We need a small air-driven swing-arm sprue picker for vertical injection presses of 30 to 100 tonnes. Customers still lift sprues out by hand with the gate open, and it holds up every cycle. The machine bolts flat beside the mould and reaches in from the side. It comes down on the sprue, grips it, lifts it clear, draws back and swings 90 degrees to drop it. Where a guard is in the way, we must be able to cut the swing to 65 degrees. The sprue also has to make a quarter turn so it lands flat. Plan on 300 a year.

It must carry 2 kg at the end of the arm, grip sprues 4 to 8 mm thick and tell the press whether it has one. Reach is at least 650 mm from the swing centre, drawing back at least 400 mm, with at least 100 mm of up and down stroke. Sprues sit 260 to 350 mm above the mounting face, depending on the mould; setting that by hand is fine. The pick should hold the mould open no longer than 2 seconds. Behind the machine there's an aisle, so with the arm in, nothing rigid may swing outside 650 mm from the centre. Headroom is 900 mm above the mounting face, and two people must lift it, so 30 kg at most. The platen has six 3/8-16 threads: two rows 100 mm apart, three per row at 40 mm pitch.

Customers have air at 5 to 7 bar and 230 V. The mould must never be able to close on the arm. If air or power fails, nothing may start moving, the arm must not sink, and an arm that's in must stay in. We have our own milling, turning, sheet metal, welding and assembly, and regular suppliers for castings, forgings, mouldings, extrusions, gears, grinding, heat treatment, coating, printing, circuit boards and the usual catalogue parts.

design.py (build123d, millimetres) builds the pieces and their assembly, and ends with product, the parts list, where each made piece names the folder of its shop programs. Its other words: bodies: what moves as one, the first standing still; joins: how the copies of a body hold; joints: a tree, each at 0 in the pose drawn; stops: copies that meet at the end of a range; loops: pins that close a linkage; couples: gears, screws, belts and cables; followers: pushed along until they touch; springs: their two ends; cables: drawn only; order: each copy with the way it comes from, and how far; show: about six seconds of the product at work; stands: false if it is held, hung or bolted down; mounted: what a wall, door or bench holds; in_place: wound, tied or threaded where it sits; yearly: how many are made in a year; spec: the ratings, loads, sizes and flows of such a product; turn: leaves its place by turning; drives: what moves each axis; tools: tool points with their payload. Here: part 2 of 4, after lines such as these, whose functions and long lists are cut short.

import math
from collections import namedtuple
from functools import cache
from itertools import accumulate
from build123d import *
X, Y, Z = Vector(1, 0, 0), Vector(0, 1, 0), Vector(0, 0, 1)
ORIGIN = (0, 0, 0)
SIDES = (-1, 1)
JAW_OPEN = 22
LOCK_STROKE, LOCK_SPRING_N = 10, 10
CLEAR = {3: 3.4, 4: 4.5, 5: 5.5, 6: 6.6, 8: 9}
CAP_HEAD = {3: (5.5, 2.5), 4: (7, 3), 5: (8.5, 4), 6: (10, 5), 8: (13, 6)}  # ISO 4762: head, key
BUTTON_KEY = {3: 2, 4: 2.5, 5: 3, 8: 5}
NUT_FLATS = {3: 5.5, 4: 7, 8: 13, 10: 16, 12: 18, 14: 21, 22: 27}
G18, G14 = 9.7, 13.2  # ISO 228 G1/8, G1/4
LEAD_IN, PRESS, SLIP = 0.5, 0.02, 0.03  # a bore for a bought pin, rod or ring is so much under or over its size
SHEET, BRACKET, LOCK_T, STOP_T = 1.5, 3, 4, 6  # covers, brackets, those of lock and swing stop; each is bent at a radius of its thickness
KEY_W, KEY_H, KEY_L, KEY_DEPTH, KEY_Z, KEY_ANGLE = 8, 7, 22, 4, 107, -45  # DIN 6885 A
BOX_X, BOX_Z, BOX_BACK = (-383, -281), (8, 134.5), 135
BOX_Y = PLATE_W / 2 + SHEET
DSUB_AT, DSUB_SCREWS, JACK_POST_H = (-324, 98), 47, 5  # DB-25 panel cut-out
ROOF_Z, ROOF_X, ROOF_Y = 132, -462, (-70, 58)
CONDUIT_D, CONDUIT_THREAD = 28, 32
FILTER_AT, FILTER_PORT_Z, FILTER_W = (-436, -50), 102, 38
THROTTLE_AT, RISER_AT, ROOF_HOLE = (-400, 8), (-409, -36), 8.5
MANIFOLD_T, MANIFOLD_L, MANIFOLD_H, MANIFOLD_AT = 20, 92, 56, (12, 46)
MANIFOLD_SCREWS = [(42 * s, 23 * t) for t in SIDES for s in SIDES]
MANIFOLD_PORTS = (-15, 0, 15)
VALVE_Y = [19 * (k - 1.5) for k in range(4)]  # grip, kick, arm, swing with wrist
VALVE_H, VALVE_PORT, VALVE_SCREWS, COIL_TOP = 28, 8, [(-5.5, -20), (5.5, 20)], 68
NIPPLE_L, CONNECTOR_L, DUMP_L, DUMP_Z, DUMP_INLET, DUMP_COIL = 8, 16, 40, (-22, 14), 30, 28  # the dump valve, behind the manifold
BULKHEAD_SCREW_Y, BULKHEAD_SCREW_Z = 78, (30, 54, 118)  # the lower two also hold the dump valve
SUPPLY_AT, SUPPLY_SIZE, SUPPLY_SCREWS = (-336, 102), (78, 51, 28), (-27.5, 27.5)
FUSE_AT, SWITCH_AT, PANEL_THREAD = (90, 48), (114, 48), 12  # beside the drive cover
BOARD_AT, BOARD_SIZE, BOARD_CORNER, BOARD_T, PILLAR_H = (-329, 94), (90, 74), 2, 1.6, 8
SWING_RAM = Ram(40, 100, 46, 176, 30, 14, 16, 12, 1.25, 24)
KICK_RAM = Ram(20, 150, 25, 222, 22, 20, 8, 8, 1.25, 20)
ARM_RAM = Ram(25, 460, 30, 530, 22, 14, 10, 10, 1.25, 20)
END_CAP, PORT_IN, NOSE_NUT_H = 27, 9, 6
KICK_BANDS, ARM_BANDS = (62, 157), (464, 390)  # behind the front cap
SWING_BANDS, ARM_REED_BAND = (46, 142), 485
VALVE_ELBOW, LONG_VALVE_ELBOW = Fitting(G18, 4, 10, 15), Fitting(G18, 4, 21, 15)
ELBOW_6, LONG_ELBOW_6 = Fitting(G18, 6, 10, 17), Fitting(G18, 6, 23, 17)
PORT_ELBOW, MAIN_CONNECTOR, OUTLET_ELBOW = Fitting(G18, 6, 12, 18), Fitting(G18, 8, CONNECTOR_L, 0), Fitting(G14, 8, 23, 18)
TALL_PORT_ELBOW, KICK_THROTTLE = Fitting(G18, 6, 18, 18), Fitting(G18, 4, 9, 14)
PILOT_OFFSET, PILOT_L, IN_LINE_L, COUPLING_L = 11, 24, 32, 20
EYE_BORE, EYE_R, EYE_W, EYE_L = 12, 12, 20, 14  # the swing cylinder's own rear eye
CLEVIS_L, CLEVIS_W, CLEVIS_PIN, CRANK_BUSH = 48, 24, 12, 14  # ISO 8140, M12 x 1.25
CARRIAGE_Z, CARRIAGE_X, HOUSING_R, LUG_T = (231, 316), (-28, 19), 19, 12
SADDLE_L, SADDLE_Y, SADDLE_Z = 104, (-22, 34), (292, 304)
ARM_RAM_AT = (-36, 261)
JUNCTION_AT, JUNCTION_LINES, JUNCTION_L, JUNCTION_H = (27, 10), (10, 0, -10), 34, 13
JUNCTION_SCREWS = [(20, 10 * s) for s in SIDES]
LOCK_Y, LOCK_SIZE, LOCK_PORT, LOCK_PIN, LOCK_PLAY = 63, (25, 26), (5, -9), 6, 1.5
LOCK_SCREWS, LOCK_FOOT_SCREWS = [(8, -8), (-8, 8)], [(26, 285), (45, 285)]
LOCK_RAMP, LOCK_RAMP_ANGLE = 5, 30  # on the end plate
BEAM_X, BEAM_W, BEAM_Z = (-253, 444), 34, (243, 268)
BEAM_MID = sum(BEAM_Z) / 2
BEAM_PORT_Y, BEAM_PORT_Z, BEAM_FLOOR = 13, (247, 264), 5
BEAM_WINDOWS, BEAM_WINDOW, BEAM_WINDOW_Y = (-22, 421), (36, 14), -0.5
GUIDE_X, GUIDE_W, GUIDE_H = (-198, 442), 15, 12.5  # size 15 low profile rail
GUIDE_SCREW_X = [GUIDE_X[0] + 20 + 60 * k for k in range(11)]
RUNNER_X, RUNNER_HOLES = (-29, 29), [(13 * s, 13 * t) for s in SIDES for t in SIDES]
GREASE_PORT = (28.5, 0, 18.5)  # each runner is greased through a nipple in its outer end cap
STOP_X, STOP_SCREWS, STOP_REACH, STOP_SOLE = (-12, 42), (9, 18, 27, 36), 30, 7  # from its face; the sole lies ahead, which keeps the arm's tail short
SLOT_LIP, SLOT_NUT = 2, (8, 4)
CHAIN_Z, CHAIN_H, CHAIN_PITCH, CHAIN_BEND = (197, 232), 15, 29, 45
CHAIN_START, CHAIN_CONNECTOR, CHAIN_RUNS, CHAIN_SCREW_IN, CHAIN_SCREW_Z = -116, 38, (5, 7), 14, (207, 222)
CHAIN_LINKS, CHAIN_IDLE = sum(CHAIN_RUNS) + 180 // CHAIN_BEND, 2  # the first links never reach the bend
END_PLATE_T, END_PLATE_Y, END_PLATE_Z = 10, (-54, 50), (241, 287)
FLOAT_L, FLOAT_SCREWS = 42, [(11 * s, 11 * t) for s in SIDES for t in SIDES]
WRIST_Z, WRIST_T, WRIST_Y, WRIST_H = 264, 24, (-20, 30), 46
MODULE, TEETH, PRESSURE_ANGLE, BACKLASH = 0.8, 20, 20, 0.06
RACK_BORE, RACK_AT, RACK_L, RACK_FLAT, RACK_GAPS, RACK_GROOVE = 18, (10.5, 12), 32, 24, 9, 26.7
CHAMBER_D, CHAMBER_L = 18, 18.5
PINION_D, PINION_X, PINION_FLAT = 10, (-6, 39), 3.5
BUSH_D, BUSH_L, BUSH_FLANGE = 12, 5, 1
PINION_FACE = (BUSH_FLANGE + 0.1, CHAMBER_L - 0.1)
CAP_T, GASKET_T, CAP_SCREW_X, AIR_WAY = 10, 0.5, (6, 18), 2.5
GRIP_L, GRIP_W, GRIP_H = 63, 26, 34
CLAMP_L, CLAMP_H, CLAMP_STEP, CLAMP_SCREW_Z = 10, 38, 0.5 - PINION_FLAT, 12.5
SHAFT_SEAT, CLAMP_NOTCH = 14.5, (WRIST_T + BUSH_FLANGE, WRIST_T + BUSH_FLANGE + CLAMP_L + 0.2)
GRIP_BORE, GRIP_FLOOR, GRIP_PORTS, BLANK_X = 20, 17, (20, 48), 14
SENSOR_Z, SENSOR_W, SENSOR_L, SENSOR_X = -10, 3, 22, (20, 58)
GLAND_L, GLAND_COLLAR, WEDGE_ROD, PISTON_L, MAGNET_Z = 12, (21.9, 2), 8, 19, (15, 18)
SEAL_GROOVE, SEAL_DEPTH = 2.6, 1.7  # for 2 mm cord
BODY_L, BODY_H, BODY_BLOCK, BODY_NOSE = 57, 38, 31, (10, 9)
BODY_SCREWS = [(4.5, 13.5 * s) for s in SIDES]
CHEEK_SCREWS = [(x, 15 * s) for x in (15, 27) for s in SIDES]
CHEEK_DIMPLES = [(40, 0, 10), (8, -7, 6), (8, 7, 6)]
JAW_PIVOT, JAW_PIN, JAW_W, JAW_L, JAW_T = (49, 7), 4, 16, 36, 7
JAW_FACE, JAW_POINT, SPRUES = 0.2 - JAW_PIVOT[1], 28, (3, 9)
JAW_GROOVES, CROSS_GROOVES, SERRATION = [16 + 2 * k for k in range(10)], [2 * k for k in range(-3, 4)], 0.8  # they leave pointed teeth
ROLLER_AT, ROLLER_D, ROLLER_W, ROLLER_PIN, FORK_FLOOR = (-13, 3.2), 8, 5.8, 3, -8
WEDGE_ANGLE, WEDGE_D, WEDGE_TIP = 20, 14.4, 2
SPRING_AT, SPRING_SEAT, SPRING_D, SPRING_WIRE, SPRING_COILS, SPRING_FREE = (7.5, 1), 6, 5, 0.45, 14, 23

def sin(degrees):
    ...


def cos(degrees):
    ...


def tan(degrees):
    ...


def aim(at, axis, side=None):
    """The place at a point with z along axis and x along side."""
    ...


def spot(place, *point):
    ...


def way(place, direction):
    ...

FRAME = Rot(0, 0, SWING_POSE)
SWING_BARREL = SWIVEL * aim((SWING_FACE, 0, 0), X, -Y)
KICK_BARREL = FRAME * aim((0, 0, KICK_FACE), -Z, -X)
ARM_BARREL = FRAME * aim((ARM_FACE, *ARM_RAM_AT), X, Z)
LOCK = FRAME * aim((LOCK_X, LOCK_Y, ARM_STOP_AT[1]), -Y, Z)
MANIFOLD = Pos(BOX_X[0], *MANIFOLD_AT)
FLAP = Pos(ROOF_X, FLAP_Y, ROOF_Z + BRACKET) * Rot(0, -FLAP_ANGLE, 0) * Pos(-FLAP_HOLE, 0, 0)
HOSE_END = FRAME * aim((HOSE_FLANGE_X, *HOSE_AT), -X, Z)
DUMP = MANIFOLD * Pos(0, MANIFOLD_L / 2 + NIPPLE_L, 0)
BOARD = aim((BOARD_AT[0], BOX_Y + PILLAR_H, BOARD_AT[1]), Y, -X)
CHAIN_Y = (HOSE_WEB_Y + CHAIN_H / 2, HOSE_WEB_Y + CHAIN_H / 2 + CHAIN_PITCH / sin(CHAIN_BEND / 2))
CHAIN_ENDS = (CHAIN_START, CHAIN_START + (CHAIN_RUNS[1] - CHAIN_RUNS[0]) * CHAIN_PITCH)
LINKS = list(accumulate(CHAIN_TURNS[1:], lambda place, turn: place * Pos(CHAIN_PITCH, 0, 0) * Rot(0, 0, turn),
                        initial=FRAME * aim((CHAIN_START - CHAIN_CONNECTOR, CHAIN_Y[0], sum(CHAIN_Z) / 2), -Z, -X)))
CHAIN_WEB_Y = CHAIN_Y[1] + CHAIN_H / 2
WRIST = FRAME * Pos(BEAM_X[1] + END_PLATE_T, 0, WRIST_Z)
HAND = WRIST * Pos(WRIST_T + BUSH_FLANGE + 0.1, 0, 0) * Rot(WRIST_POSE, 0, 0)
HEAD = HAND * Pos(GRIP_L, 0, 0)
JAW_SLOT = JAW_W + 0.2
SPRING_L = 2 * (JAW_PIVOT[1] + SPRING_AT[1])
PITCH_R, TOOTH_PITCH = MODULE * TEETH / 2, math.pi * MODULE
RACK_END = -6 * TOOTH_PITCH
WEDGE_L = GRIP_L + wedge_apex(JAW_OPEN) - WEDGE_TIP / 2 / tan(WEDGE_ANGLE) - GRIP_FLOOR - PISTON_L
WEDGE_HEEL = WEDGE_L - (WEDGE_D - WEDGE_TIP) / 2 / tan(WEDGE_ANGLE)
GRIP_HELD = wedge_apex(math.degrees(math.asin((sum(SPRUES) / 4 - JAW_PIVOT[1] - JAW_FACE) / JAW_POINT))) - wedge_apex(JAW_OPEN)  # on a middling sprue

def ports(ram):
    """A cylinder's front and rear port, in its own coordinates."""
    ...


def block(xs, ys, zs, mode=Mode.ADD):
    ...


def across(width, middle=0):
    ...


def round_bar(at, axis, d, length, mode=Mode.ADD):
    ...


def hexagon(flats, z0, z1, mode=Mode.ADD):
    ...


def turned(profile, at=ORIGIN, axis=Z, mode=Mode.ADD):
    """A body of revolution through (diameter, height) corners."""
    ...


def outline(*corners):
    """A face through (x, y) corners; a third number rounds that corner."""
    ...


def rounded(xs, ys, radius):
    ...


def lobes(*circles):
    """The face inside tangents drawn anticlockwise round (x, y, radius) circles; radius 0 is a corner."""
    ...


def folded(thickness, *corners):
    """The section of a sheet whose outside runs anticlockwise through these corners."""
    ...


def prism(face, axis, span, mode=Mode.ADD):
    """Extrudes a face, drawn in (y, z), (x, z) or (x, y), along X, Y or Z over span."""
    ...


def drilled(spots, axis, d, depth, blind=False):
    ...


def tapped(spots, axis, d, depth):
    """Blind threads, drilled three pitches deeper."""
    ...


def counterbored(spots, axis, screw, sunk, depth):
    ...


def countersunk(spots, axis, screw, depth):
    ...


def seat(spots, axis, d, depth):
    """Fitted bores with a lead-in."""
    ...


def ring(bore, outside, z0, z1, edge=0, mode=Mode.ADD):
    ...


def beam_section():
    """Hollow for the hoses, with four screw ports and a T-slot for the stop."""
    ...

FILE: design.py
def make_arm_beam():
    low, high = across(BEAM_Z[1] - BEAM_Z[0])
    with BuildPart() as beam:
        prism(beam_section(), X, BEAM_X)
        drilled([(x, 0, high) for x in GUIDE_SCREW_X], -Z, 4, 8)
        drilled([(BEAM_X[1], s * BEAM_PORT_Y, z - BEAM_MID) for s in SIDES for z in BEAM_PORT_Z], -X, 4, 13)
        drilled([(x, 0, low) for x in chain_bracket_screws()], Z, 4, BEAM_FLOOR + 1)
        with BuildSketch(Plane.XY.offset(low)):
            with Locations([(x, BEAM_WINDOW_Y) for x in BEAM_WINDOWS]):
                SlotOverall(*BEAM_WINDOW)
        extrude(amount=BEAM_FLOOR + 1, mode=Mode.SUBTRACT)
    return beam.part


def chain_bracket_screws():
    return CHAIN_ENDS[1] - 24, CHAIN_ENDS[1] + 6


def make_chain_bracket():
    web = CHAIN_WEB_Y + BRACKET
    with BuildPart() as bracket:
        prism(folded(BRACKET, (web, CHAIN_Z[0]), (web, BEAM_Z[0]), (-10, BEAM_Z[0])), X, (CHAIN_ENDS[1] - 32, CHAIN_ENDS[1] + 32))
        block((CHAIN_ENDS[1] + 14, CHAIN_ENDS[1] + 32), (-10, web), (BEAM_Z[0] - 2 * BRACKET - 1, BEAM_Z[0]), Mode.SUBTRACT)  # clears the hoses
        drilled([(x, 0, BEAM_Z[0]) for x in chain_bracket_screws()], -Z, CLEAR[4], BRACKET)
        drilled([(CHAIN_ENDS[1] - CHAIN_SCREW_IN, web, z) for z in CHAIN_SCREW_Z], -Y, CLEAR[4], BRACKET)
    return bracket.part


def make_arm_stop():
    """Slides along the beam's T-slot to set the stroke; its sole passes beside the absorber."""
    back, toe = STOP_X
    with BuildPart() as stop:
        prism(outline((back, 0), (toe, 0), (toe, STOP_SOLE), (0, STOP_SOLE, 3.5), (0, STOP_REACH, 1), (back, STOP_REACH, 1)), Z, (-8, 16))
        counterbored([(x, STOP_SOLE, 0) for x in STOP_SCREWS], -Y, 4, 3, STOP_SOLE)
    return stop.part


def make_slot_nut():
    with BuildPart() as nut:
        block((0, STOP_X[1] + 3), (-SLOT_NUT[1], 0), across(SLOT_NUT[0]))
        drilled([(x, 0, 0) for x in STOP_SCREWS], -Y, 4, SLOT_NUT[1])
    return nut.part


def make_end_plate():
    """Joins beam, piston rod and wrist; its origin is on the wrist's axis. Its ramp lifts the lock pin, which drops in ahead of it."""
    (near, far), (low, high) = END_PLATE_Y, (z - WRIST_Z for z in END_PLATE_Z)
    with BuildPart() as plate:
        prism(outline((near + 6, low), (far, low), (far, high), (near + 14, high), (near, high - 10), (near, low + 6)), X, (-END_PLATE_T, 0))
        seat([ORIGIN], -X, BUSH_D, END_PLATE_T)
        drilled([(0, s * BEAM_PORT_Y, 0) for s in SIDES], -X, CLEAR[4], END_PLATE_T)
        counterbored([(0, s * BEAM_PORT_Y, BEAM_PORT_Z[0] - WRIST_Z) for s in SIDES], -X, 4, 4.5, END_PLATE_T)
        drilled([(0, ARM_RAM_AT[0] + y, ARM_RAM_AT[1] + z - WRIST_Z) for y, z in FLOAT_SCREWS], -X, CLEAR[4], END_PLATE_T)
        prism(outline((-END_PLATE_T, far - LOCK_RAMP), (LOCK_RAMP / tan(LOCK_RAMP_ANGLE) - END_PLATE_T, far), (-END_PLATE_T, far)), Z, (low, high), Mode.SUBTRACT)
    return plate.part


# Wrist: two single-acting rack pistons turn one pinion

def wrist_outline():
    (near, far), (low, high) = WRIST_Y, across(WRIST_H)
    return outline((near + 4, low), (far, low), (far, high), (near + 4, high), (near, high - 4), (near, low + 4))


def make_wrist_housing():
    with BuildPart() as housing:
        prism(wrist_outline(), X, (0, WRIST_T))
        seat([ORIGIN], X, CHAMBER_D, CHAMBER_L)
        seat([(WRIST_T, 0, 0)], -X, BUSH_D, WRIST_T)
        seat([(RACK_AT[0], WRIST_Y[1], s * RACK_AT[1]) for s in SIDES], -Y, RACK_BORE, WRIST_Y[1] - round(RACK_END, 1))
        counterbored([(WRIST_T, s * BEAM_PORT_Y, 0) for s in SIDES], -X, 4, 4.5, WRIST_T)
        tapped([(x, WRIST_Y[1], 0) for x in CAP_SCREW_X], -Y, 4, 9)
    return housing.part


def make_wrist_cap():
    """Closes both rack bores, and leads an M5 port into each."""
    with BuildPart() as cap:
        block((0, WRIST_T), (0, CAP_T), across(WRIST_H))
        counterbored([(x, CAP_T, 0) for x in CAP_SCREW_X], -Y, 4, 2, CAP_T)
        for s in SIDES:
            tapped([(WRIST_T, CAP_T / 2, s * RACK_AT[1])], -X, 5, 6)
            drilled([(RACK_AT[0] + 6, 0, s * RACK_AT[1])], Y, AIR_WAY, CAP_T / 2, blind=True)
    return cap.part


def make_wrist_gasket():
    with BuildPart() as gasket:
        block((0, WRIST_T), (0, GASKET_T), across(WRIST_H))
        drilled([(x, 0, 0) for x in CAP_SCREW_X], Y, CLEAR[4], GASKET_T)
        drilled([(RACK_AT[0], 0, s * RACK_AT[1]) for s in SIDES], Y, RACK_BORE - 2, GASKET_T)
    return gasket.part


def make_rack_piston():
    """Along z, with its teeth toward +x."""
    line = RACK_AT[1] - PITCH_R
    tip, root = line + MODULE, line - 1.25 * MODULE
    wide, narrow = ((TOOTH_PITCH / 2 + BACKLASH) / 2 + (x - line) * tan(PRESSURE_ANGLE) for x in (tip, root))
    with BuildPart() as rack:
        ring(0, RACK_BORE - 0.08, 0, RACK_L, LEAD_IN)
        ring(RACK_BORE - 2 * SEAL_DEPTH, RACK_BORE, RACK_GROOVE, RACK_GROOVE + SEAL_GROOVE, mode=Mode.SUBTRACT)
        block((tip, RACK_BORE), across(RACK_BORE), (0, RACK_FLAT), Mode.SUBTRACT)
        for z in (k * TOOTH_PITCH for k in range(RACK_GAPS)):
            prism(outline((tip, z - wide), (tip, z + wide), (root, z + narrow), (root, z - narrow)), Y, across(RACK_BORE), Mode.SUBTRACT)
    return rack.part


def pinion_section():
    base, root, tip = PITCH_R * cos(PRESSURE_ANGLE), PITCH_R - 1.25 * MODULE, PITCH_R + MODULE

    def involute(radius):
        angle = math.acos(min(base / radius, 1))
        return math.tan(angle) - angle

    def flank(tooth, side, radius):
        half = (TOOTH_PITCH / 2 - BACKLASH) / 2 / PITCH_R + involute(PITCH_R) - involute(radius)
        return Vector(radius, 0).rotate(Axis.Z, 360 * tooth / TEETH + side * math.degrees(half))

    edges = []
    for k in range(TEETH):
        for s in SIDES:
            edges += [Edge.make_line(flank(k, s, root), flank(k, s, base)), Edge.make_three_point_arc(*(flank(k, s, r) for r in (base, PITCH_R, tip)))]
        edges += [Edge.make_line(flank(k, -1, tip), flank(k, 1, tip)), Edge.make_line(flank(k, 1, root), flank(k + 1, -1, root))]
    return Face(Wire(edges))


def make_pinion_shaft():
    rear, front = PINION_X
    shaft = PINION_D - 0.04
    with BuildPart() as pinion:
        turned([(0, rear), (shaft - 1, rear), (shaft, rear + LEAD_IN), (shaft, front - LEAD_IN), (shaft - 1, front), (0, front)], axis=X)
        prism(pinion_section(), X, PINION_FACE)
        block(CLAMP_NOTCH, (-PINION_D, -PINION_FLAT), across(PINION_D), Mode.SUBTRACT)
    return pinion.part


def make_wrist_bush():
    """Its bore closes to size as it is pressed in."""
    bore, outside, flange = PINION_D + SLIP, BUSH_D + 0.04, CHAMBER_D - 0.06
    with BuildPart() as bush:
        turned([(bore, -BUSH_L), (outside - 0.6, -BUSH_L), (outside, 0.3 - BUSH_L), (outside, 0), (flange, 0), (flange, BUSH_FLANGE),
                (bore + 0.6, BUSH_FLANGE), (bore, BUSH_FLANGE - 0.3)])
    return bush.part


# Gripper: a piston drives a wedge between two rollers, and a spring opens the fingers

def make_gripper_cylinder():
    near, low = -GRIP_W / 2, -GRIP_H / 2
    with BuildPart() as cylinder:
        prism(rounded(across(GRIP_W), across(GRIP_H), 1), X, (0, GRIP_L))
        seat([ORIGIN], X, PINION_D, SHAFT_SEAT)
        block((0, CLAMP_L), (near, CLAMP_STEP), across(GRIP_H), Mode.SUBTRACT)
        tapped([(CLAMP_L / 2, CLAMP_STEP, s * CLAMP_SCREW_Z) for s in SIDES], Y, 4, 12)
        seat([(GRIP_L, 0, 0)], -X, GRIP_BORE, GRIP_L - GRIP_FLOOR)
        drilled([(x, 0, low) for x in GRIP_PORTS], Z, 4.2, GRIP_H / 2)
        drilled([(x, 0, low) for x in GRIP_PORTS], Z, 5, 5.5)
        tapped([(GRIP_L, *at) for at in BODY_SCREWS], -X, 3, 8)
        tapped([(BLANK_X, near, s * CLAMP_SCREW_Z) for s in SIDES], Y, 5, 7)
        with BuildSketch(Plane.XZ.offset(-near)):
            with Locations((sum(SENSOR_X) / 2, SENSOR_Z)):
                SlotOverall(SENSOR_X[1] - SENSOR_X[0], SENSOR_W)
        extrude(amount=-SENSOR_W, mode=Mode.SUBTRACT)
    return cylinder.part


def make_clamp_bar():
    """Presses into the pinion shaft's notch, so that the gripper neither turns nor slides off."""
    outside = -GRIP_W / 2 - 1
    with BuildPart() as bar:
        prism(rounded((0, CLAMP_L - 0.1), across(CLAMP_H), 1), Y, (outside, -PINION_FLAT))
        counterbored([(CLAMP_L / 2, outside, s * CLAMP_SCREW_Z) for s in SIDES], Y, 4, 4, GRIP_W)
    return bar.part


def make_gripper_piston():
    """A stop nose behind the seal, a hub for the magnet in front."""
    with BuildPart() as piston:
        ring(0, 10, 0, PISTON_L, 0.3)
        ring(0, GRIP_BORE - 0.1, 6, 15, LEAD_IN)
        ring(GRIP_BORE - 2 * SEAL_DEPTH, GRIP_BORE, *across(SEAL_GROOVE, 10.5), mode=Mode.SUBTRACT)
        tapped([(0, 0, PISTON_L)], -Z, 5, 11)
    return piston.part


def make_rod_gland():
    """Its collar is caught between cylinder and gripper body."""
    with BuildPart() as gland:
        ring(WEDGE_ROD, GRIP_BORE - 0.05, -GLAND_L, 1, LEAD_IN)
        ring(WEDGE_ROD, GLAND_COLLAR[0], 0, GLAND_COLLAR[1], 0.3)
        ring(GRIP_BORE - 2 * SEAL_DEPTH, GRIP_BORE, *across(SEAL_GROOVE, -8), mode=Mode.SUBTRACT)
        ring(0, WEDGE_ROD + 2.4, *across(2, -3), mode=Mode.SUBTRACT)
    return gland.part


def make_wedge():
    """Two flat faces bear on the rollers' whole width; the rollers keep it from turning."""
    rod, heel = WEDGE_ROD - 0.06, WEDGE_HEEL
    with BuildPart() as wedge:
        turned([(0, -9), (3.8, -9), (5, -8.4), (5, 0), (rod - 1, 0), (rod, 1), (rod, heel - 5), (rod + 2, heel - 4),
                (WEDGE_D, heel - 4), (WEDGE_D, WEDGE_L), (0, WEDGE_L)])
        ring(3.9, 6, -1.5, 0, mode=Mode.SUBTRACT)
        for s in SIDES:
            prism(outline((s * WEDGE_TIP / 2, WEDGE_L), (s * (WEDGE_D / 2 + 3 * tan(WEDGE_ANGLE)), heel - 3), (s * WEDGE_D, WEDGE_L)), Y, across(WEDGE_D), Mode.SUBTRACT)
    return wedge.part


def gripper_outline():
    (low, high), (along, down) = across(BODY_H), BODY_NOSE
    return outline((0, low), (BODY_L - along, low, 3), (BODY_L, low + down, 3), (BODY_L, high - down, 3), (BODY_L - along, high, 3), (0, high))


def make_gripper_body():
    near, far = across(JAW_SLOT)
    with BuildPart() as body:
        prism(gripper_outline(), Y, across(GRIP_W))
        block((GLAND_COLLAR[1] + 1, BODY_L), (-GRIP_W, near), across(BODY_H), Mode.SUBTRACT)
        block((BODY_BLOCK, BODY_L), (near, far), across(BODY_H), Mode.SUBTRACT)
        prism(rounded((12, BODY_L), across(WEDGE_D + 2.6), 5.5), Y, (near, far), Mode.SUBTRACT)
        drilled([ORIGIN], X, WEDGE_D + 0.1, 18)
        drilled([ORIGIN], X, GLAND_COLLAR[0] + 0.1, GLAND_COLLAR[1])
        counterbored([(BODY_BLOCK, *at) for at in BODY_SCREWS], -X, 3, 7, BODY_BLOCK)
        tapped([(x, near, z) for x, z in CHEEK_SCREWS], Y, 3, 6.5)
        drilled([(JAW_PIVOT[0], far, s * JAW_PIVOT[1]) for s in SIDES], Y, JAW_PIN - PRESS, GRIP_W)
    return body.part


def make_gripper_cheek():
    outside = -GRIP_W / 2
    with BuildPart() as cheek:
        prism(gripper_outline(), Y, (outside, -JAW_SLOT / 2))
        block((0, GLAND_COLLAR[1] + 1.1), across(GRIP_W), across(BODY_H), Mode.SUBTRACT)
        countersunk([(x, outside, z) for x, z in CHEEK_SCREWS], Y, 3, GRIP_W)
        drilled([(JAW_PIVOT[0], outside, s * JAW_PIVOT[1]) for s in SIDES], Y, JAW_PIN + SLIP, GRIP_W)
        for x, z, d in CHEEK_DIMPLES:
            drilled([(x, outside, z)], Y, d, 0.5)
    return cheek.part


def make_finger():
    """About its pivot, as it lies when shut."""
    face, (x, z) = JAW_FACE, ROLLER_AT
    spring = Rot(0, JAW_OPEN, 0)
    with BuildPart() as finger:
        prism(lobes((x, z, 3.5), (0, 0, 5)), Y, across(JAW_W))
        prism(outline((-1, -4.9), (9, face), (JAW_L, face), (JAW_L, face + JAW_T - 2), (JAW_L - 4, face + JAW_T), (14, face + JAW_T, 8), (3, 5, 5), (0, 5)),
              Y, across(JAW_W))
        block((x - ROLLER_D, FORK_FLOOR), across(ROLLER_W + 0.2), across(BODY_H), Mode.SUBTRACT)
        drilled([(0, -JAW_W / 2, 0)], Y, JAW_PIN + SLIP, JAW_W)
        drilled([(x, -JAW_W / 2, z)], Y, ROLLER_PIN - PRESS, JAW_W)
        drilled([spot(spring, SPRING_AT[0], 0, SPRING_AT[1])], way(spring, -Z), SPRING_SEAT, 12)
        for at in JAW_GROOVES:
            prism(outline((at - SERRATION, face), (at + SERRATION, face), (at, face + SERRATION)), Y, across(JAW_W), Mode.SUBTRACT)
        for at in CROSS_GROOVES:
            prism(outline((at - SERRATION, face), (at + SERRATION, face), (at, face + SERRATION)), X, (JAW_GROOVES[0], JAW_L), Mode.SUBTRACT)
    return finger.part


def make_roller():
    with BuildPart() as roller:
        ring(ROLLER_PIN + SLIP, ROLLER_D, *across(ROLLER_W), 0.3)
    return roller.part


def make_jaw_spring():
    with BuildPart() as spring:
        ring(SPRING_D - 2 * SPRING_WIRE, SPRING_D, 0, SPRING_L)
    return spring.part


# Standard parts

def shank(d, length):
    tip = min(0.12 * d, 0.6)
    return [(0, -length), (d - 2 * tip, -length), (d, tip - length)]


@cache
def make_cap_screw(d, length):
    head, key = CAP_HEAD[d]
    with BuildPart() as screw:
        turned([*shank(d, length), (d, 0), (head, 0), (head, 0.9 * d), (0.9 * head, d), (0, d)])
        hexagon(key, 0.45 * d, d, Mode.SUBTRACT)
    return screw.part


@cache
def make_button_screw(d, length):
    with BuildPart() as screw:
        turned([*shank(d, length), (d, 0), (0, 0)])
        with BuildSketch(Plane.XZ):
            with BuildLine():
                dome = ThreePointArc((0.95 * d, 0.08 * d), (0.72 * d, 0.37 * d), (0.39 * d, 0.55 * d))
                Polyline(dome @ 1, (0, 0.55 * d), (0, 0), (0.95 * d, 0), dome @ 0)
            make_face()
        revolve()
        hexagon(BUTTON_KEY[d], 0.2 * d, d, Mode.SUBTRACT)
    return screw.part


@cache
def make_countersunk_screw(d, length):
    with BuildPart() as screw:
        turned([*shank(d, length), (d, -0.62 * d), (2.24 * d, 0), (0, 0)])
        hexagon(BUTTON_KEY[d], -0.44 * d, 0, Mode.SUBTRACT)
    return screw.part


@cache
def make_set_screw(d, length):
    with BuildPart() as screw:
        turned([*shank(d, length), (d, 0), (0, 0)])
        hexagon(d / 2, -0.4 * length, 0, Mode.SUBTRACT)
    return screw.part


@cache
def make_nut(d, height, flats=None):
    flats = flats or NUT_FLATS[d]
    with BuildPart() as nut:
        turned([(d, 0), (0.98 * flats, 0), (1.2 * flats, 0.07 * flats), (1.2 * flats, height - 0.07 * flats), (0.98 * flats, height), (d, height)])
        hexagon(flats, 0, height, Mode.INTERSECT)
    return nut.part


def make_lock_nut():
    with BuildPart() as nut:
        add(make_nut(8, 6.8))
        turned([(8, 6.8), (12.2, 6.8), (10.4, 9.2), (8, 9.2)])
    return nut.part


def make_dome_nut():
    with BuildPart() as nut:
        round_bar((0, 0, 6), Z, 12.3, 10)
        fillet(nut.edges().sort_by(Axis.Z)[-1], 6)
        add(make_nut(8, 6.4))
        drilled([ORIGIN], Z, 8, 9.6)
    return nut.part


@cache
def make_ring(bore, outside, height, edge=0):
    """A washer, bush, magnet, buffer or bearing ring."""
    with BuildPart() as plain:
        ring(bore, outside, 0, height, edge)
    return plain.part


def make_bearing_ring(bearing, outer):
    bore, outside, width, between = bearing
    return make_ring(between + 0.1, outside, width, 0.3) if outer else make_ring(bore, between, width)


@cache
def make_o_ring(bore, cord):
    with BuildPart() as seal:
        Torus((bore + cord) / 2, cord / 2)
    return seal.part


@cache
def make_slotted_nut(d, outside, height):
    with BuildPart() as nut:
        turned([(d, 0), (outside, 0), (outside, height - 2), (outside - 6, height), (d, height)])
        with PolarLocations(outside / 2, 4):
            Box(4, 5, 2 * height, mode=Mode.SUBTRACT)
    return nut.part


def make_key():
    with BuildPart() as key:
        with BuildSketch(Plane.YZ):
            SlotOverall(KEY_L, KEY_W, rotation=90)
        extrude(amount=KEY_H)
    return key.part


def make_e_clip():
    with BuildPart() as clip:
        ring(9, 18.5, 0, 1.1)
        block((0, 10), across(7.6), (0, 1.1), Mode.SUBTRACT)
    return clip.part


@cache
def make_clinch_nut():
    with BuildPart() as nut:
        turned([(4, -0.9), (5.4, -0.9), (5.4, 0), (7.9, 0), (7.9, 2), (4, 2)])
    return nut.part


def make_earth_stud():
    with BuildPart() as stud:
        turned([(0, 0), (4, 0), (4, 9.5), (3, 10), (0, 10)])
    return stud.part


@cache
def make_pillar(height, depth):
    with BuildPart() as pillar:
        hexagon(5.5, 0, height)
        round_bar(ORIGIN, -Z, 3, 6)
        drilled([(0, 0, height)], -Z, 3, depth)
    return pillar.part


def make_guide_rail():
    with BuildPart() as rail:
        prism(rounded(across(GUIDE_W), (0, GUIDE_H), 0.8), X, GUIDE_X)
        for s in SIDES:
            prism(outline((s * 7.5, 4), (s * 5.5, 6), (s * 5.5, 7.5), (s * 7.5, 9.5)), X, GUIDE_X, Mode.SUBTRACT)
        counterbored([(x, 0, GUIDE_H) for x in GUIDE_SCREW_X], -Z, 4, 5, GUIDE_H)
    return rail.part


def runner_channel():
    half = [(7.55, 0), (7.55, 4.05), (5.55, 6.05), (5.55, 7.45), (7.55, 9.45), (7.55, GUIDE_H + 0.05)]
    return outline(*half, *[(-y, z) for y, z in half[::-1]])


@cache
def make_runner():
    top = SADDLE_Z[0] - BEAM_Z[1]
    with BuildPart() as runner:
        block(across(40), across(34), (4.5, top))
        prism(runner_channel(), X, across(40), Mode.SUBTRACT)
        drilled([(*at, top) for at in RUNNER_HOLES], -Z, 4, 6)
    return runner.part


@cache
def make_runner_seal():
    with BuildPart() as seal:
        prism(outline((-16.5, 4.5), (16.5, 4.5), (16.5, 23, 3), (-16.5, 23, 3)), X, (20, 28.5))
        prism(runner_channel(), X, (20, 28.5), Mode.SUBTRACT)
        drilled([GREASE_PORT], -X, 4, 4)
    return seal.part


def make_grease_nipple():
    with BuildPart() as nipple:
        turned([(0, -4), (4, -4), (4, 2), (3, 3), (4.5, 4.5), (3, 6), (0, 6)])
        hexagon(5.5, 0, 2)
    return nipple.part


@cache
def make_chain_link(outer, length=CHAIN_PITCH, ends=(0, 1)):
    """From pin to pin; it bends toward +y. Outer links have the eyes, inner links the pins. A connector has one such end, and two threads."""
    half, width = CHAIN_H / 2, CHAIN_Z[1] - CHAIN_Z[0]
    first, last = (k in ends for k in (0, 1))
    with BuildPart() as link:
        block(((half + 0.3) * first, length - (half + 0.3) * last), across(CHAIN_H), across(width))
        for x in (k * length for k in ends):
            prism(lobes((x, 0, half - 0.5), (length / 2, 0, half - 2)), Z, across(width if outer else width - 4.4))
            if outer:
                block(across(CHAIN_H + 0.6, x), across(CHAIN_H), across(width - 4), Mode.SUBTRACT)
                drilled([(x, 0, -width / 2)], Z, 6.1, width)
            else:
                round_bar((x, 0, -width / 2), Z, 6, width)
            block(across(CHAIN_H + 0.6, x), across(CHAIN_H), across(width - 8), Mode.SUBTRACT)
        block((0.7 * first, length - 0.7 * last), (-half, 3 - half), across(width - 8.4))
        block((0, length), (3 - half, half - 2), across(width - 8), Mode.SUBTRACT)
        if not (first and last):
            drilled([(length - CHAIN_SCREW_IN if first else CHAIN_SCREW_IN, -half, z - sum(CHAIN_Z) / 2) for z in CHAIN_SCREW_Z], Y, 4, 3)
    return link.part


# Pneumatics

def make_barrel(ram, eye=False):
    """Its origin is on the front cap's face, the rod leaves along +z, the ports face +x."""
    rear = END_CAP - ram.length
    with BuildPart() as barrel:
        turned([(0, -ram.length), (ram.outside - 3, -ram.length), (ram.outside, 1.5 - ram.length),
                (ram.outside, 0), (ram.nose, 0), (ram.nose, ram.nose_l), (ram.rod + 0.1, ram.nose_l),
                (ram.rod + 0.1, -END_CAP), (ram.bore, -END_CAP), (ram.bore, rear), (0, rear)])
        for seam in (rear, -END_CAP):
            ring(ram.outside - 1, ram.outside, *across(1, seam), mode=Mode.SUBTRACT)
        if eye:
            centre = -ram.length - EYE_L
            prism(lobes((0, centre, EYE_R), (EYE_R, -ram.length, 0), (-EYE_R, -ram.length, 0)), Y, across(EYE_W))
            drilled([(0, -EYE_W / 2, centre)], Y, EYE_BORE, EYE_W)
        for (x, _, z), inward in zip(ports(ram), (-Z, Z)):
            block((x, x + 2), across(ram.outside), across(15, z), Mode.SUBTRACT)
            drilled([(x, 0, z)], -X, G18, 6)
            drilled([(x - 5, 0, z)], inward, 2.5, END_CAP)
    return barrel.part


def make_piston_rod(ram, out, reach):
    """The piston is out from its rear end, the thread begins reach ahead of the front cap."""
    rear = END_CAP - ram.length + out
    front = rear + ram.length - 2 * END_CAP - ram.stroke
    with BuildPart() as rod:
        ring(0, ram.bore - 0.1, rear, front, 1)
        round_bar((0, 0, front), Z, ram.rod, reach - front)
        round_bar((0, 0, reach), Z, ram.thread, ram.thread_l)
    return rod.part


@cache
def make_absorber(size):
    """From the cap's face down."""
    with BuildPart() as absorber:
        ring(0, size.cap_d, -size.cap_l, 0, 1)
        ring(0, size.thread, -size.length, -size.cap_l, 0.6)
    return absorber.part


def make_clevis():
    """About its pin, with the rod's thread toward -x."""
    half = CLEVIS_W / 2
    with BuildPart() as clevis:
        prism(lobes((0, 0, half), (-34, half, 0), (-34, -half, 0)), Z, across(CLEVIS_W))
        round_bar((-34, 0, 0), -X, 20, CLEVIS_L - 34)
        block((-CLEVIS_W, half), across(CLEVIS_W), across(half), Mode.SUBTRACT)
        drilled([(0, 0, -half)], Z, CLEVIS_PIN, CLEVIS_W)
        drilled([(-CLEVIS_L, 0, 0)], X, SWING_RAM.thread, CLEVIS_L - CLEVIS_W - 1)
    return clevis.part


def make_floating_joint():
    """From its flange down."""
    with BuildPart() as joint:
        prism(rounded(across(30), across(30), 4), Z, (-6, 0))
        turned([(0, -6), (26, -6), (26, -20), (22, -24), (13, -24), (13, -29), (21, -30), (21, -34), (0, -34)])
        hexagon(17, -FLOAT_L, -34)
        drilled([(0, 0, -FLOAT_L)], Z, ARM_RAM.thread, 14)
        drilled([(*at, 0) for at in FLOAT_SCREWS], -Z, 4, 6)
    return joint.part


@cache
def make_elbow(size, needle=None, branch=0):
    """A push-in elbow on its seat, its mouth toward +x. A flow control's needle has a knob or a slot; branch is the tube of a second mouth toward +y."""
    body, top = size.tube + 5, (0, 0, size.height)
    crown = size.height + body / 2 + 1.5
    mouths = [(X, size.tube)] + [(Y, branch)] * bool(branch)
    with BuildPart() as elbow:
        round_bar(ORIGIN, -Z, size.thread, 4)
        hexagon(int(size.thread + 3), 0, size.height - body / 2 - 1 if size == TALL_PORT_ELBOW else 4)
        ring(0, body + 0.6, 4, crown, 1)
        if needle == "slot":
            ring(4, 5, crown - 1, crown, mode=Mode.SUBTRACT)
            block(across(0.8), across(4.5), (crown - 1, crown), Mode.SUBTRACT)
        if needle == "knob":
            turned([(0, 0), (7, 0), (7, 9), (3, 9), (3, 12), (8, 12), (8, 16), (0, 16)], top)
        for toward, tube in mouths:
            turned([(0, 0), (tube + 5, 0), (tube + 5, size.reach - 3), (tube + 2, size.reach - 3), (tube + 2, size.reach - 1.5),
                    (tube + 5, size.reach - 1.5), (tube + 5, size.reach), (0, size.reach)], top, toward)
        for toward, tube in mouths:
            drilled([Vector(top) + toward * size.reach], -toward, tube, 6)
            drilled([top], toward, 2, size.reach)
        drilled([(0, 0, -4)], Z, 2.5, size.height + 5.5)
    return elbow.part


def push_in(at, axis, tube, length):
    """A straight body with a collet at its far end."""
    body = tube + 5
    turned([(0, 0), (body, 0), (body, length - 3), (tube + 2, length - 3), (tube + 2, length - 1.5), (body, length - 1.5), (body, length),
            (tube, length), (tube, 2), (0, 2)], at, axis)


def make_check_valve():
    """A flow control whose check valve keeps the air in. The line to the cylinder's other end runs through its pilot, and opens it; so does a button, by hand."""
    pilot = (0, PILOT_OFFSET, KICK_THROTTLE.height)
    with BuildPart() as valve:
        add(make_elbow(KICK_THROTTLE, "knob"))
        for s in SIDES:
            push_in(pilot, s * X, KICK_THROTTLE.tube, PILOT_L / 2)
        round_bar((0, 3, pilot[2]), Y, 7, PILOT_OFFSET - 6)
        round_bar((0, PILOT_OFFSET + 3, pilot[2]), Y, 4, 5)
    return valve.part


def make_connector():
    with BuildPart() as connector:
        push_in(ORIGIN, Z, MAIN_CONNECTOR.tube, CONNECTOR_L)
        hexagon(14, 0, 2)
        round_bar(ORIGIN, -Z, G18, 4)
        drilled([(0, 0, -4)], Z, 6, CONNECTOR_L)
    return connector.part


def make_nipple():
    with BuildPart() as nipple:
        round_bar((0, 0, -4), Z, G18, NIPPLE_L + 8)
        hexagon(12, 0, NIPPLE_L)
        drilled([(0, 0, -4)], Z, 6, NIPPLE_L + 8)
    return nipple.part


@cache
def make_in_line_control():
    """Along x, with its needle up."""
    with BuildPart() as control:
        for s in SIDES:
            push_in(ORIGIN, s * X, ELBOW_6.tube, IN_LINE_L / 2)
        turned([(0, 4), (7, 4), (7, 10), (3, 10), (3, 13), (8, 13), (8, 17), (0, 17)])
    return control.part

@cache
def make_reed_switch(ram):
    """On its band round the barrel."""
    tube = ram.outside
    with BuildPart() as switch:
        ring(tube, tube + 1.6, -2, 2)
        block((tube / 2 + 0.6, tube / 2 + 7), across(6), (-20, 4))
    return switch.part


def make_grip_sensor():
    with BuildPart() as sensor:
        block((0, SENSOR_L), (0, SENSOR_W), across(SENSOR_W))
    return sensor.part


def make_sensor_coupling():
    """Plug and socket, joined; the lead runs along z."""
    half = COUPLING_L / 2
    with BuildPart() as coupling:
        turned([(0, -half), (4.5, -half), (6.5, 4 - half), (6.5, -0.3), (5.5, 0), (6.5, 0.3), (6.5, half - 4), (4.5, half), (0, half)])
        for s in SIDES:
            drilled([(0, 0, s * half)], -s * Z, 2.5, 4)
    return coupling.part


@cache
def make_cable_tie(tubes):
    """Round so many 4 mm tubes, which run along z and lie side by side along x."""
    with BuildPart() as tie:
        with BuildSketch():
            SlotOverall(4 * tubes + 1.6, 5.6)
            SlotOverall(4 * tubes, 4, mode=Mode.SUBTRACT)
        extrude(amount=1.25, both=True)
        block((2 * tubes, 2 * tubes + 3.5), across(4), across(4))
    return tie.part


def make_lock_cylinder():
    """From its front face down, with its port toward +x."""
    side, length = LOCK_SIZE
    with BuildPart() as lock:
        prism(rounded(across(side), across(side), 3), Z, (-length, 0))
        drilled([ORIGIN], -Z, LOCK_PIN + 0.1, 6)
        drilled([(0, 0, -6)], -Z, 12, LOCK_STROKE + 6)
        drilled([(*at, 0) for at in LOCK_SCREWS], -Z, 4, 8)
        drilled([(side / 2, *LOCK_PORT)], -X, 5, 9)
    return lock.part


def make_lock_pin():
    with BuildPart() as pin:
        turned([(0, -22), (11.9, -22), (11.9, -16), (LOCK_PIN, -16), (LOCK_PIN, 6), (LOCK_PIN - 2, 7), (0, 7)])
    return pin.part


def make_junction():
    """Three lines side by side, each with a needle and two collets; they pass along y."""
    middle = JUNCTION_H / 2
    with BuildPart() as junction:
        block((JUNCTION_LINES[-1] - 6, JUNCTION_SCREWS[0][0] + 4), across(JUNCTION_L - 6), (0, JUNCTION_H))
        for x in JUNCTION_LINES:
            for s in SIDES:
                push_in((x, 0, middle), s * Y, 4, JUNCTION_L / 2)
                drilled([(x, s * 2, middle)], s * Y, 4, JUNCTION_L / 2)
            turned([(0, 0), (3, 0), (3, 2), (5.5, 2), (5.5, 7), (0, 7)], (x, 0, JUNCTION_H))
        drilled([(*at, 0) for at in JUNCTION_SCREWS], Z, CLEAR[3], JUNCTION_H)
    return junction.part


def make_manifold():
    """From the middle of its back. Three galleries run along it: exhaust, supply, exhaust."""
    with BuildPart() as manifold:
        block((-MANIFOLD_T, 0), across(MANIFOLD_L), across(MANIFOLD_H))
        mouths = [(-MANIFOLD_T / 2, -MANIFOLD_L / 2, z) for z in MANIFOLD_PORTS]
        drilled(mouths, Y, G18, 5)
        drilled(mouths, Y, 5, MANIFOLD_L - 12)
        drilled([(-MANIFOLD_T / 2, MANIFOLD_L / 2, 0)], -Y, G18, 5)
        drilled(mouths[1:2], Y, 6, MANIFOLD_L)
        drilled([(0, *at) for at in MANIFOLD_SCREWS], -X, CLEAR[4], MANIFOLD_T)
        drilled([(-MANIFOLD_T, y, z) for y in VALVE_Y for z in MANIFOLD_PORTS], X, 4, MANIFOLD_T / 2)
        drilled([(-MANIFOLD_T, y + a, z) for y in VALVE_Y for a, z in VALVE_SCREWS], X, 3, 8)
    return manifold.part


@cache
def make_valve():
    with BuildPart() as valve:
        prism(rounded((-VALVE_H, 0), across(18), 1.5), Z, across(53))
        drilled([(0, *at) for at in VALVE_SCREWS], -X, 3.2, VALVE_H)
        drilled([(-VALVE_H, 0, s * VALVE_PORT) for s in SIDES], X, G18, 6)
    return valve.part


@cache
def make_valve_coil():
    with BuildPart() as coil:
        prism(rounded((2 - VALVE_H, -2), across(18), 2), Z, (26.5, COIL_TOP))
        round_bar((-VALVE_H / 2, 0, COIL_TOP), Z, 12, 5)
        block((-7, -2), across(10), (COIL_TOP, COIL_TOP + 3))
    return coil.part


def make_dump_valve():
    """From its back, at the outlet's face. The inlet is on top, the exhaust below."""
    low, high = DUMP_Z
    port = -MANIFOLD_T / 2
    with BuildPart() as valve:
        prism(rounded((-VALVE_H, 0), DUMP_Z, 1.5), Y, (0, DUMP_L))
        drilled([(port, 0, 0)], Y, G18, 6)
        drilled([(port, 0, 0)], Y, 6, DUMP_INLET + 3)
        drilled([(port, DUMP_INLET, low)], Z, G18, 6)
        drilled([(port, DUMP_INLET, high)], -Z, G18, 6)
        drilled([(port, DUMP_INLET, high)], -Z, 6, high)
        drilled([spot(DUMP.inverse(), BOX_X[0], BULKHEAD_SCREW_Y, z) for z in BULKHEAD_SCREW_Z[:2]], -X, CLEAR[4], VALVE_H)
    return valve.part


def make_dump_coil():
    """The pilot's coil, with the pressure switch on top of it."""
    with BuildPart() as coil:
        prism(rounded((2 - VALVE_H, -2), (DUMP_Z[0] + 2, DUMP_Z[1] - 2), 2), Y, (DUMP_L, DUMP_L + DUMP_COIL))
        block((-19, -9), across(10, DUMP_L + DUMP_COIL / 2), (DUMP_Z[1] - 2, DUMP_Z[1] + 2))
    return coil.part


@cache
def make_silencer():
    with BuildPart() as silencer:
        turned([(0, -4), (G18, -4), (G18, 4), (11, 4), (9, 8), (0, 8)])
        hexagon(12, 0, 4)
    return silencer.part


def make_throttle():
    """A panel flow control: in at the side toward +x, out below."""
    with BuildPart() as throttle:
        turned([(0, -8), (8, -8), (8, 0), (10, 0), (10, 14), (14, 15), (14, 30), (9, 32), (9, 37), (5, 37), (5, 39), (10, 39), (10, 46), (0, 46)])
        hexagon(12, 0, 4)
        round_bar((0, 0, 24), X, 9, 14)
        drilled([(14, 0, 24)], -X, 4, 6)
        drilled([(0, 0, -8)], Z, 4, 6)
    return throttle.part


def make_filter_body():
    """The filter regulator's pieces have their origin between the ports."""
    with BuildPart() as body:
        prism(rounded(across(FILTER_W), across(FILTER_W), 7), Z, (-25, 22))
        drilled([(FILTER_W / 2, 0, 0)], -X, G14, 6)
        turned([(6, 0), (15, 0), (15, 5), (9, 5), (9, 9), (11, 10), (11, 12), (8, 13), (8, 17), (6, 17)], (-FILTER_W / 2, 0, 0), -X)
    return body.part


def make_filter_knob():
    neck = ROOF_Z - FILTER_PORT_Z
    with BuildPart() as knob:
        turned([(0, 22), (36, 22), (35, neck), (30, neck), (30, neck + 7), (24, neck + 8), (22, 72), (20, 73), (0, 73)])
        with Locations((0, 0, 60)), PolarLocations(12, 12):
            Box(2.4, 1.6, 28, mode=Mode.SUBTRACT)
    return knob.part


def make_filter_bowl():
    with BuildPart() as bowl:
        round_bar((0, 0, -25), -Z, 37, 57)
        fillet(bowl.edges().sort_by(Axis.Z)[0], 12)
        offset(amount=-2, openings=bowl.faces().sort_by(Axis.Z)[-1])
    return bowl.part


def make_filter_element():
    with BuildPart() as element:
        turned([(0, -25), (15, -25), (15, -44), (22, -47), (0, -47)])
    return element.part


def make_filter_drain():
    with BuildPart() as drain:
        turned([(0, -82), (8, -82), (8, -86), (4, -87), (4, -94), (0, -94)])
    return drain.part


def make_gauge_case():
    with BuildPart() as case:
        turned([(0, 0), (12, 0), (12, 4), (38, 4), (42, 7), (42, 21), (39, 21), (39, 19), (0, 19)])
        prism(outline((-1, -6), (1, -6), (0.3, 16), (-0.3, 16)), Z, (20, 20.6))
        round_bar((0, 0, 19), Z, 3, 2)
    return case.part


def make_gauge_dial():
    with BuildPart() as dial:
        ring(3, 39, 19, 20)
        with Locations((0, 0, 20)), PolarLocations(16.5, 11, 90, -297):
            Box(3, 0.6, 0.6, mode=Mode.SUBTRACT)
    return dial.part


# Electrics

@cache
def make_conduit_gland():
    with BuildPart() as gland:
        turned([(26, -10), (CONDUIT_THREAD, -10), (CONDUIT_THREAD, 0), (41, 0), (41, 5), (36, 6), (36, 24), (33, 28),
                (CONDUIT_D + 0.5, 28), (CONDUIT_D + 0.5, 8), (26, 8)])
    return gland.part


@cache
def make_inlet_gland():
    with BuildPart() as gland:
        turned([(0, -8), (20, -8), (20, 18), (21, 18), (15, 24), (0, 24)])
        hexagon(24, 0, 4)
        hexagon(24, 8, 18)
        drilled([(0, 0, -8)], Z, 9, 32)
    return gland.part


@cache
def make_grommet(hole, bore, wall=SHEET):
    with BuildPart() as grommet:
        ring(bore, hole + 4, -wall - 1.5, 1.5, 0.8)
        ring(hole, hole + 6, -wall, 0, mode=Mode.SUBTRACT)
    return grommet.part


@cache
def make_beam_grommet():
    length, width = BEAM_WINDOW
    with BuildPart() as grommet:
        for lip, (low, high), mode in ((0, (0, BEAM_FLOOR), Mode.ADD), (3, (-1, 0), Mode.ADD), (1, (BEAM_FLOOR, BEAM_FLOOR + 1), Mode.ADD),
                                       (-3, (-1, BEAM_FLOOR + 1), Mode.SUBTRACT)):
            with BuildSketch(Plane.XY.offset(low)):
                SlotOverall(length + lip, width + lip)
            extrude(amount=high - low, mode=mode)
    return grommet.part


def make_pendant_socket():
    """DB-25, from the panel's inside."""
    with BuildPart() as socket:
        prism(rounded(across(53), across(12.5), 1), Z, (-3, 0))
        prism(rounded(across(38.5), across(8), 2), Z, (-9, 7))
        drilled([(x, 0, 0) for x in across(DSUB_SCREWS)], -Z, 3, 3)
    return socket.part


def make_pendant_plug():
    with BuildPart() as plug:
        half = [(28, 0), (28, 14, 1), (19.5, 14), (18, 30, 4), (8, 38, 2)]
        prism(outline(*half, *[(-c[0], *c[1:]) for c in half[::-1]]), Y, across(17))
        prism(rounded(across(38.7), across(8.2), 2), Z, (0, 6), Mode.SUBTRACT)
        drilled([(x, 0, 0) for x in across(DSUB_SCREWS)], Z, 3.2, 14)
        drilled([(x, 0, 0) for x in across(DSUB_SCREWS)], Z, 7, JACK_POST_H)
        drilled([(0, 0, 38)], -Z, 8, 8)
    return plug.part


def make_power_supply():
    length, width, height = SUPPLY_SIZE
    with BuildPart() as supply:
        block(across(length), across(width), (0, height))
        with Locations((4, 0, height)), GridLocations(6, 0, 8, 1):
            Box(2.5, width - 16, 2, mode=Mode.SUBTRACT)
        drilled([(x, 0, 0) for x in SUPPLY_SCREWS], Z, 3, 8)
    return supply.part


def make_fuse_holder():
    """From the panel's outside; its slotted cap takes the fuse out."""
    with BuildPart() as holder:
        turned([(0, -28), (10, -28), (10, -10), (PANEL_THREAD, -10), (PANEL_THREAD, 0), (15, 0), (15, 2), (12, 2), (12, 5), (0, 5)])
        block(across(8), across(1.2), (3.5, 5), Mode.SUBTRACT)
    return holder.part


def make_mains_switch():
    with BuildPart() as switch:
        turned([(0, -24), (11, -24), (11, -10), (PANEL_THREAD, -10), (PANEL_THREAD, 0), (16, 0), (15, 3), (10, 3), (10, 5), (0, 5)])
    return switch.part


# Places of fittings and sensors: each elbow's mouth points along its x
FILTER = Pos(*FILTER_AT, FILTER_PORT_Z)
GAUGE = FILTER * aim((0, -FILTER_W / 2, 0), -Y, X) * Rot(0, 0, 140)
THROTTLE = aim((*THROTTLE_AT, ROOF_Z + BRACKET), Z, Vector(*RISER_AT) - Vector(*THROTTLE_AT))
DSUB = aim((DSUB_AT[0], -BOX_Y, DSUB_AT[1]), -Y, X)
VALVES = [MANIFOLD * Pos(-MANIFOLD_T, y, 0) for y in VALVE_Y]
PORT_A, PORT_B = ([valve * aim((-VALVE_H, 0, s * VALVE_PORT), -X, Z) for valve in VALVES] for s in (1, -1))
GALLERIES = [MANIFOLD * aim((-MANIFOLD_T / 2, -MANIFOLD_L / 2, z), -Y, Z - X) for z in MANIFOLD_PORTS]
FILTER_OUT = FILTER * aim((FILTER_W / 2, 0, 0), X, Y)
DUMP_OUT = DUMP * aim((-MANIFOLD_T / 2, 0, 0), -Y, Z)
DUMP_VENT, DUMP_IN = (DUMP * aim((-MANIFOLD_T / 2, DUMP_INLET, z), s * Z, Y) for z, s in zip(DUMP_Z, SIDES))
SWING_CONTROLS = [port * Pos(0, size.reach + IN_LINE_L, size.height) * Rot(0, 0, 90) for port, size in ((PORT_A[3], VALVE_ELBOW), (PORT_B[3], LONG_VALVE_ELBOW))]
SWING_PORTS = [SWING_BARREL * aim(at, X, Y) for at in ports(SWING_RAM)]
KICK_PORTS = [KICK_BARREL * aim(at, X, Z) for at in ports(KICK_RAM)]
KICK_PILOT = KICK_PORTS[0] * Pos(0, PILOT_OFFSET, KICK_THROTTLE.height)
ARM_PORTS = [ARM_BARREL * aim(at, X, mouth) for at, mouth in zip(ports(ARM_RAM), (-Z, Z))]
LOCK_INLET = LOCK * aim((LOCK_SIZE[0] / 2, *LOCK_PORT), X, Y)
WRIST_CAP = WRIST * Pos(0, WRIST_Y[1] + GASKET_T - 0.1, 0)
WRIST_PORTS = [WRIST_CAP * aim((WRIST_T, CAP_T / 2, s * RACK_AT[1]), X, -Z) for s in SIDES]
GRIP_INLETS = [HAND * aim((x, 0, -GRIP_H / 2), -Z, mouth) for x, mouth in zip(GRIP_PORTS, (-X, (-1, 0.5, 0)))]
SWING_REEDS = [SWING_BARREL * Pos(0, 0, -z) * Rot(0, 0, 50) * Rot(180, 0, 0) for z in SWING_BANDS]
KICK_REEDS = [KICK_BARREL * Pos(0, 0, -z) * Rot(0, 0, turn) * Rot(flip, 0, 0) for z, turn, flip in zip(KICK_BANDS, (35, 70), (180, 0))]
ARM_REED = ARM_BARREL * Pos(0, 0, -ARM_REED_BAND) * Rot(0, 0, -45)
GRIP_SENSOR = HAND * Pos(GRIP_FLOOR + sum(MAGNET_Z) / 2 + GRIP_HELD - SENSOR_L / 2, -GRIP_W / 2, SENSOR_Z)  # off with the jaws open, and off with them shut empty
COUPLING = WRIST * aim((-2, -7, -29), (1, -0.4, 0), Z)
WRIST_TIES = [WRIST * aim((-18, -17, -31), (1, -2.2, 0), -Z) * Pos(0, 0, 5 * k) for k in range(2)]
KICK_TIE, JUNCTION_TIE = FRAME * aim((16, -20, 330), (-1, 0.2, 0), Z), FRAME * aim((10, -35, 311), (1, 0.9, 0), Z)
JUNCTION = FRAME * Pos(*JUNCTION_AT, SADDLE_Z[1])
MOUNT = FRAME * Pos(CARRIAGE_X[1], *ARM_RAM_AT)
KEYWAY = FRAME * Rot(0, 0, KEY_ANGLE)
RUNNERS = [FRAME * Pos(x, 0, BEAM_Z[1]) for x in RUNNER_X]
PISTON = HAND * aim((GRIP_FLOOR, 0, 0), X)
GLAND = HEAD * aim(ORIGIN, X)
HERE = Location()


# Tubes and leads

def via(body, place, *points):
    """Waypoints on a body: (x, y, z) in a place, or ((x, y, z), direction)."""
    return [(body, spot(place, *p[0]), way(place, p[1])) if len(p) == 2 else (body, spot(place, *p), None) for p in points]


def out_of(body, place, size, toward=X):
    return via(body, place, *[(Z * size.height + toward * (size.reach + step), toward) for step in (-5, 1)])


def into(body, place, size, toward=X):
    return [(body, at, -along) for _, at, along in out_of(body, place, size, toward)[::-1]]


def line(d, finish, *runs):
    points = sum(runs, [])
    through = []
    for k, (body, at, along) in enumerate(points):
        if along is None:
            along = (at - points[k - 1][1]).normalized() + (points[k + 1][1] - at).normalized()
        through.append([body, list(at), list(along.normalized())])
    return {"d": d, "finish": finish, "through": through}


def conduit(radius=0, angle=0, start=-11):
    """The loop from the service bracket to the carriage, which carries it round beside the arm's tail; radius and angle give a lane inside it.

    It is 970 long; its glands are farthest apart, 560, at the drop and at full height.
    """
    middle = (via("base", FLAP, ((0, 0, start), Z), ((0, 0, 29), Z))
              + via("carriage", HERE, ((-603, 210, 285), (0, 1, 0.4)), ((-527, 310, 323), (1, 0.3, 0.1)), ((-294, 142, 283), (0.9, -1, -0.4)))
              + via("carriage", HOSE_END, ((0, 0, 29), -Z), ((0, 0, start), -Z)))
    lane = []
    for body, at, along in middle:
        aside = Z.cross(along).normalized()
        lane.append((body, at + (aside * cos(angle) + along.cross(aside).normalized() * sin(angle)) * radius, along))
    return lane


def along_arm(k):
    """Lane k from the conduit's mouth through the cable chain and the beam."""
    z, (y, rise) = CHAIN_Z[0] + 7.5 + 5 * k, [(-3, -3), (-3, 2), (2, -3), (2, 2), (-0.5, 5.5)][k]
    return (via("carriage", FRAME, ((-50, -66, z + 16), (0, 0.7, -1)), ((-84, CHAIN_Y[0], z), -X), ((CHAIN_ENDS[0], CHAIN_Y[0], z), -X))
            + [via(f"chain link {n + 1}", LINKS[n], ((CHAIN_PITCH / 2, 0.5, sum(CHAIN_Z) / 2 - z), X))[0] for n in range(CHAIN_LINKS)]
            + via("arm", FRAME, ((CHAIN_ENDS[1], CHAIN_Y[1], z), X), ((BEAM_WINDOWS[0] - 3 - 1.3 * rise, y, BEAM_Z[0]), (0.9, -0.1, 1)),
                  ((BEAM_WINDOWS[0] + 20, y, BEAM_MID - 1 + rise), X), ((BEAM_WINDOWS[1] - 20, y, BEAM_MID - 1 + rise), X),
                  ((BEAM_WINDOWS[1] + 3 + 1.3 * rise, y, BEAM_Z[0]), (0.9, 0, -1))))


def plugged(socket, height=12):
    return via("base", BOARD, ((*socket, height), -Z), ((*socket, BOARD_T), -Z))


def entering(place, radius, angle):
    """A lane through the grommet at this place, from its outside."""
    return via("base", place, *[((radius * cos(angle), radius * sin(angle), z), -Z) for z in (2, -SHEET - 2)])


def through(body, place, length, d):
    """The two ends of the tubes in a straight fitting that lies along x."""
    return [via(body, place, *[((x, 0, 0), X) for x in xs]) for xs in ((-length / 2 - 1, -d), (d, length / 2 + 1))]


def backward(run):
    return [(body, at, -along if along is not None else None) for body, at, along in run[::-1]]


def tied(body, tie, k, tubes):
    """Tube k of those in a cable tie."""
    return via(body, tie, ((4 * k - 2 * (tubes - 1), 0, 0), Z))


def wrist_loop(k):
    """Slack for the wrist's turn: tied just behind the end plate, the tubes bow out midway between the elbows' two end positions."""
    return [tied("arm", tie, k, 2)[0] for tie in WRIST_TIES] + via("arm", WRIST, ((-3, -32 - k, -33 - 5 * k), (1, -0.1, -0.2)))
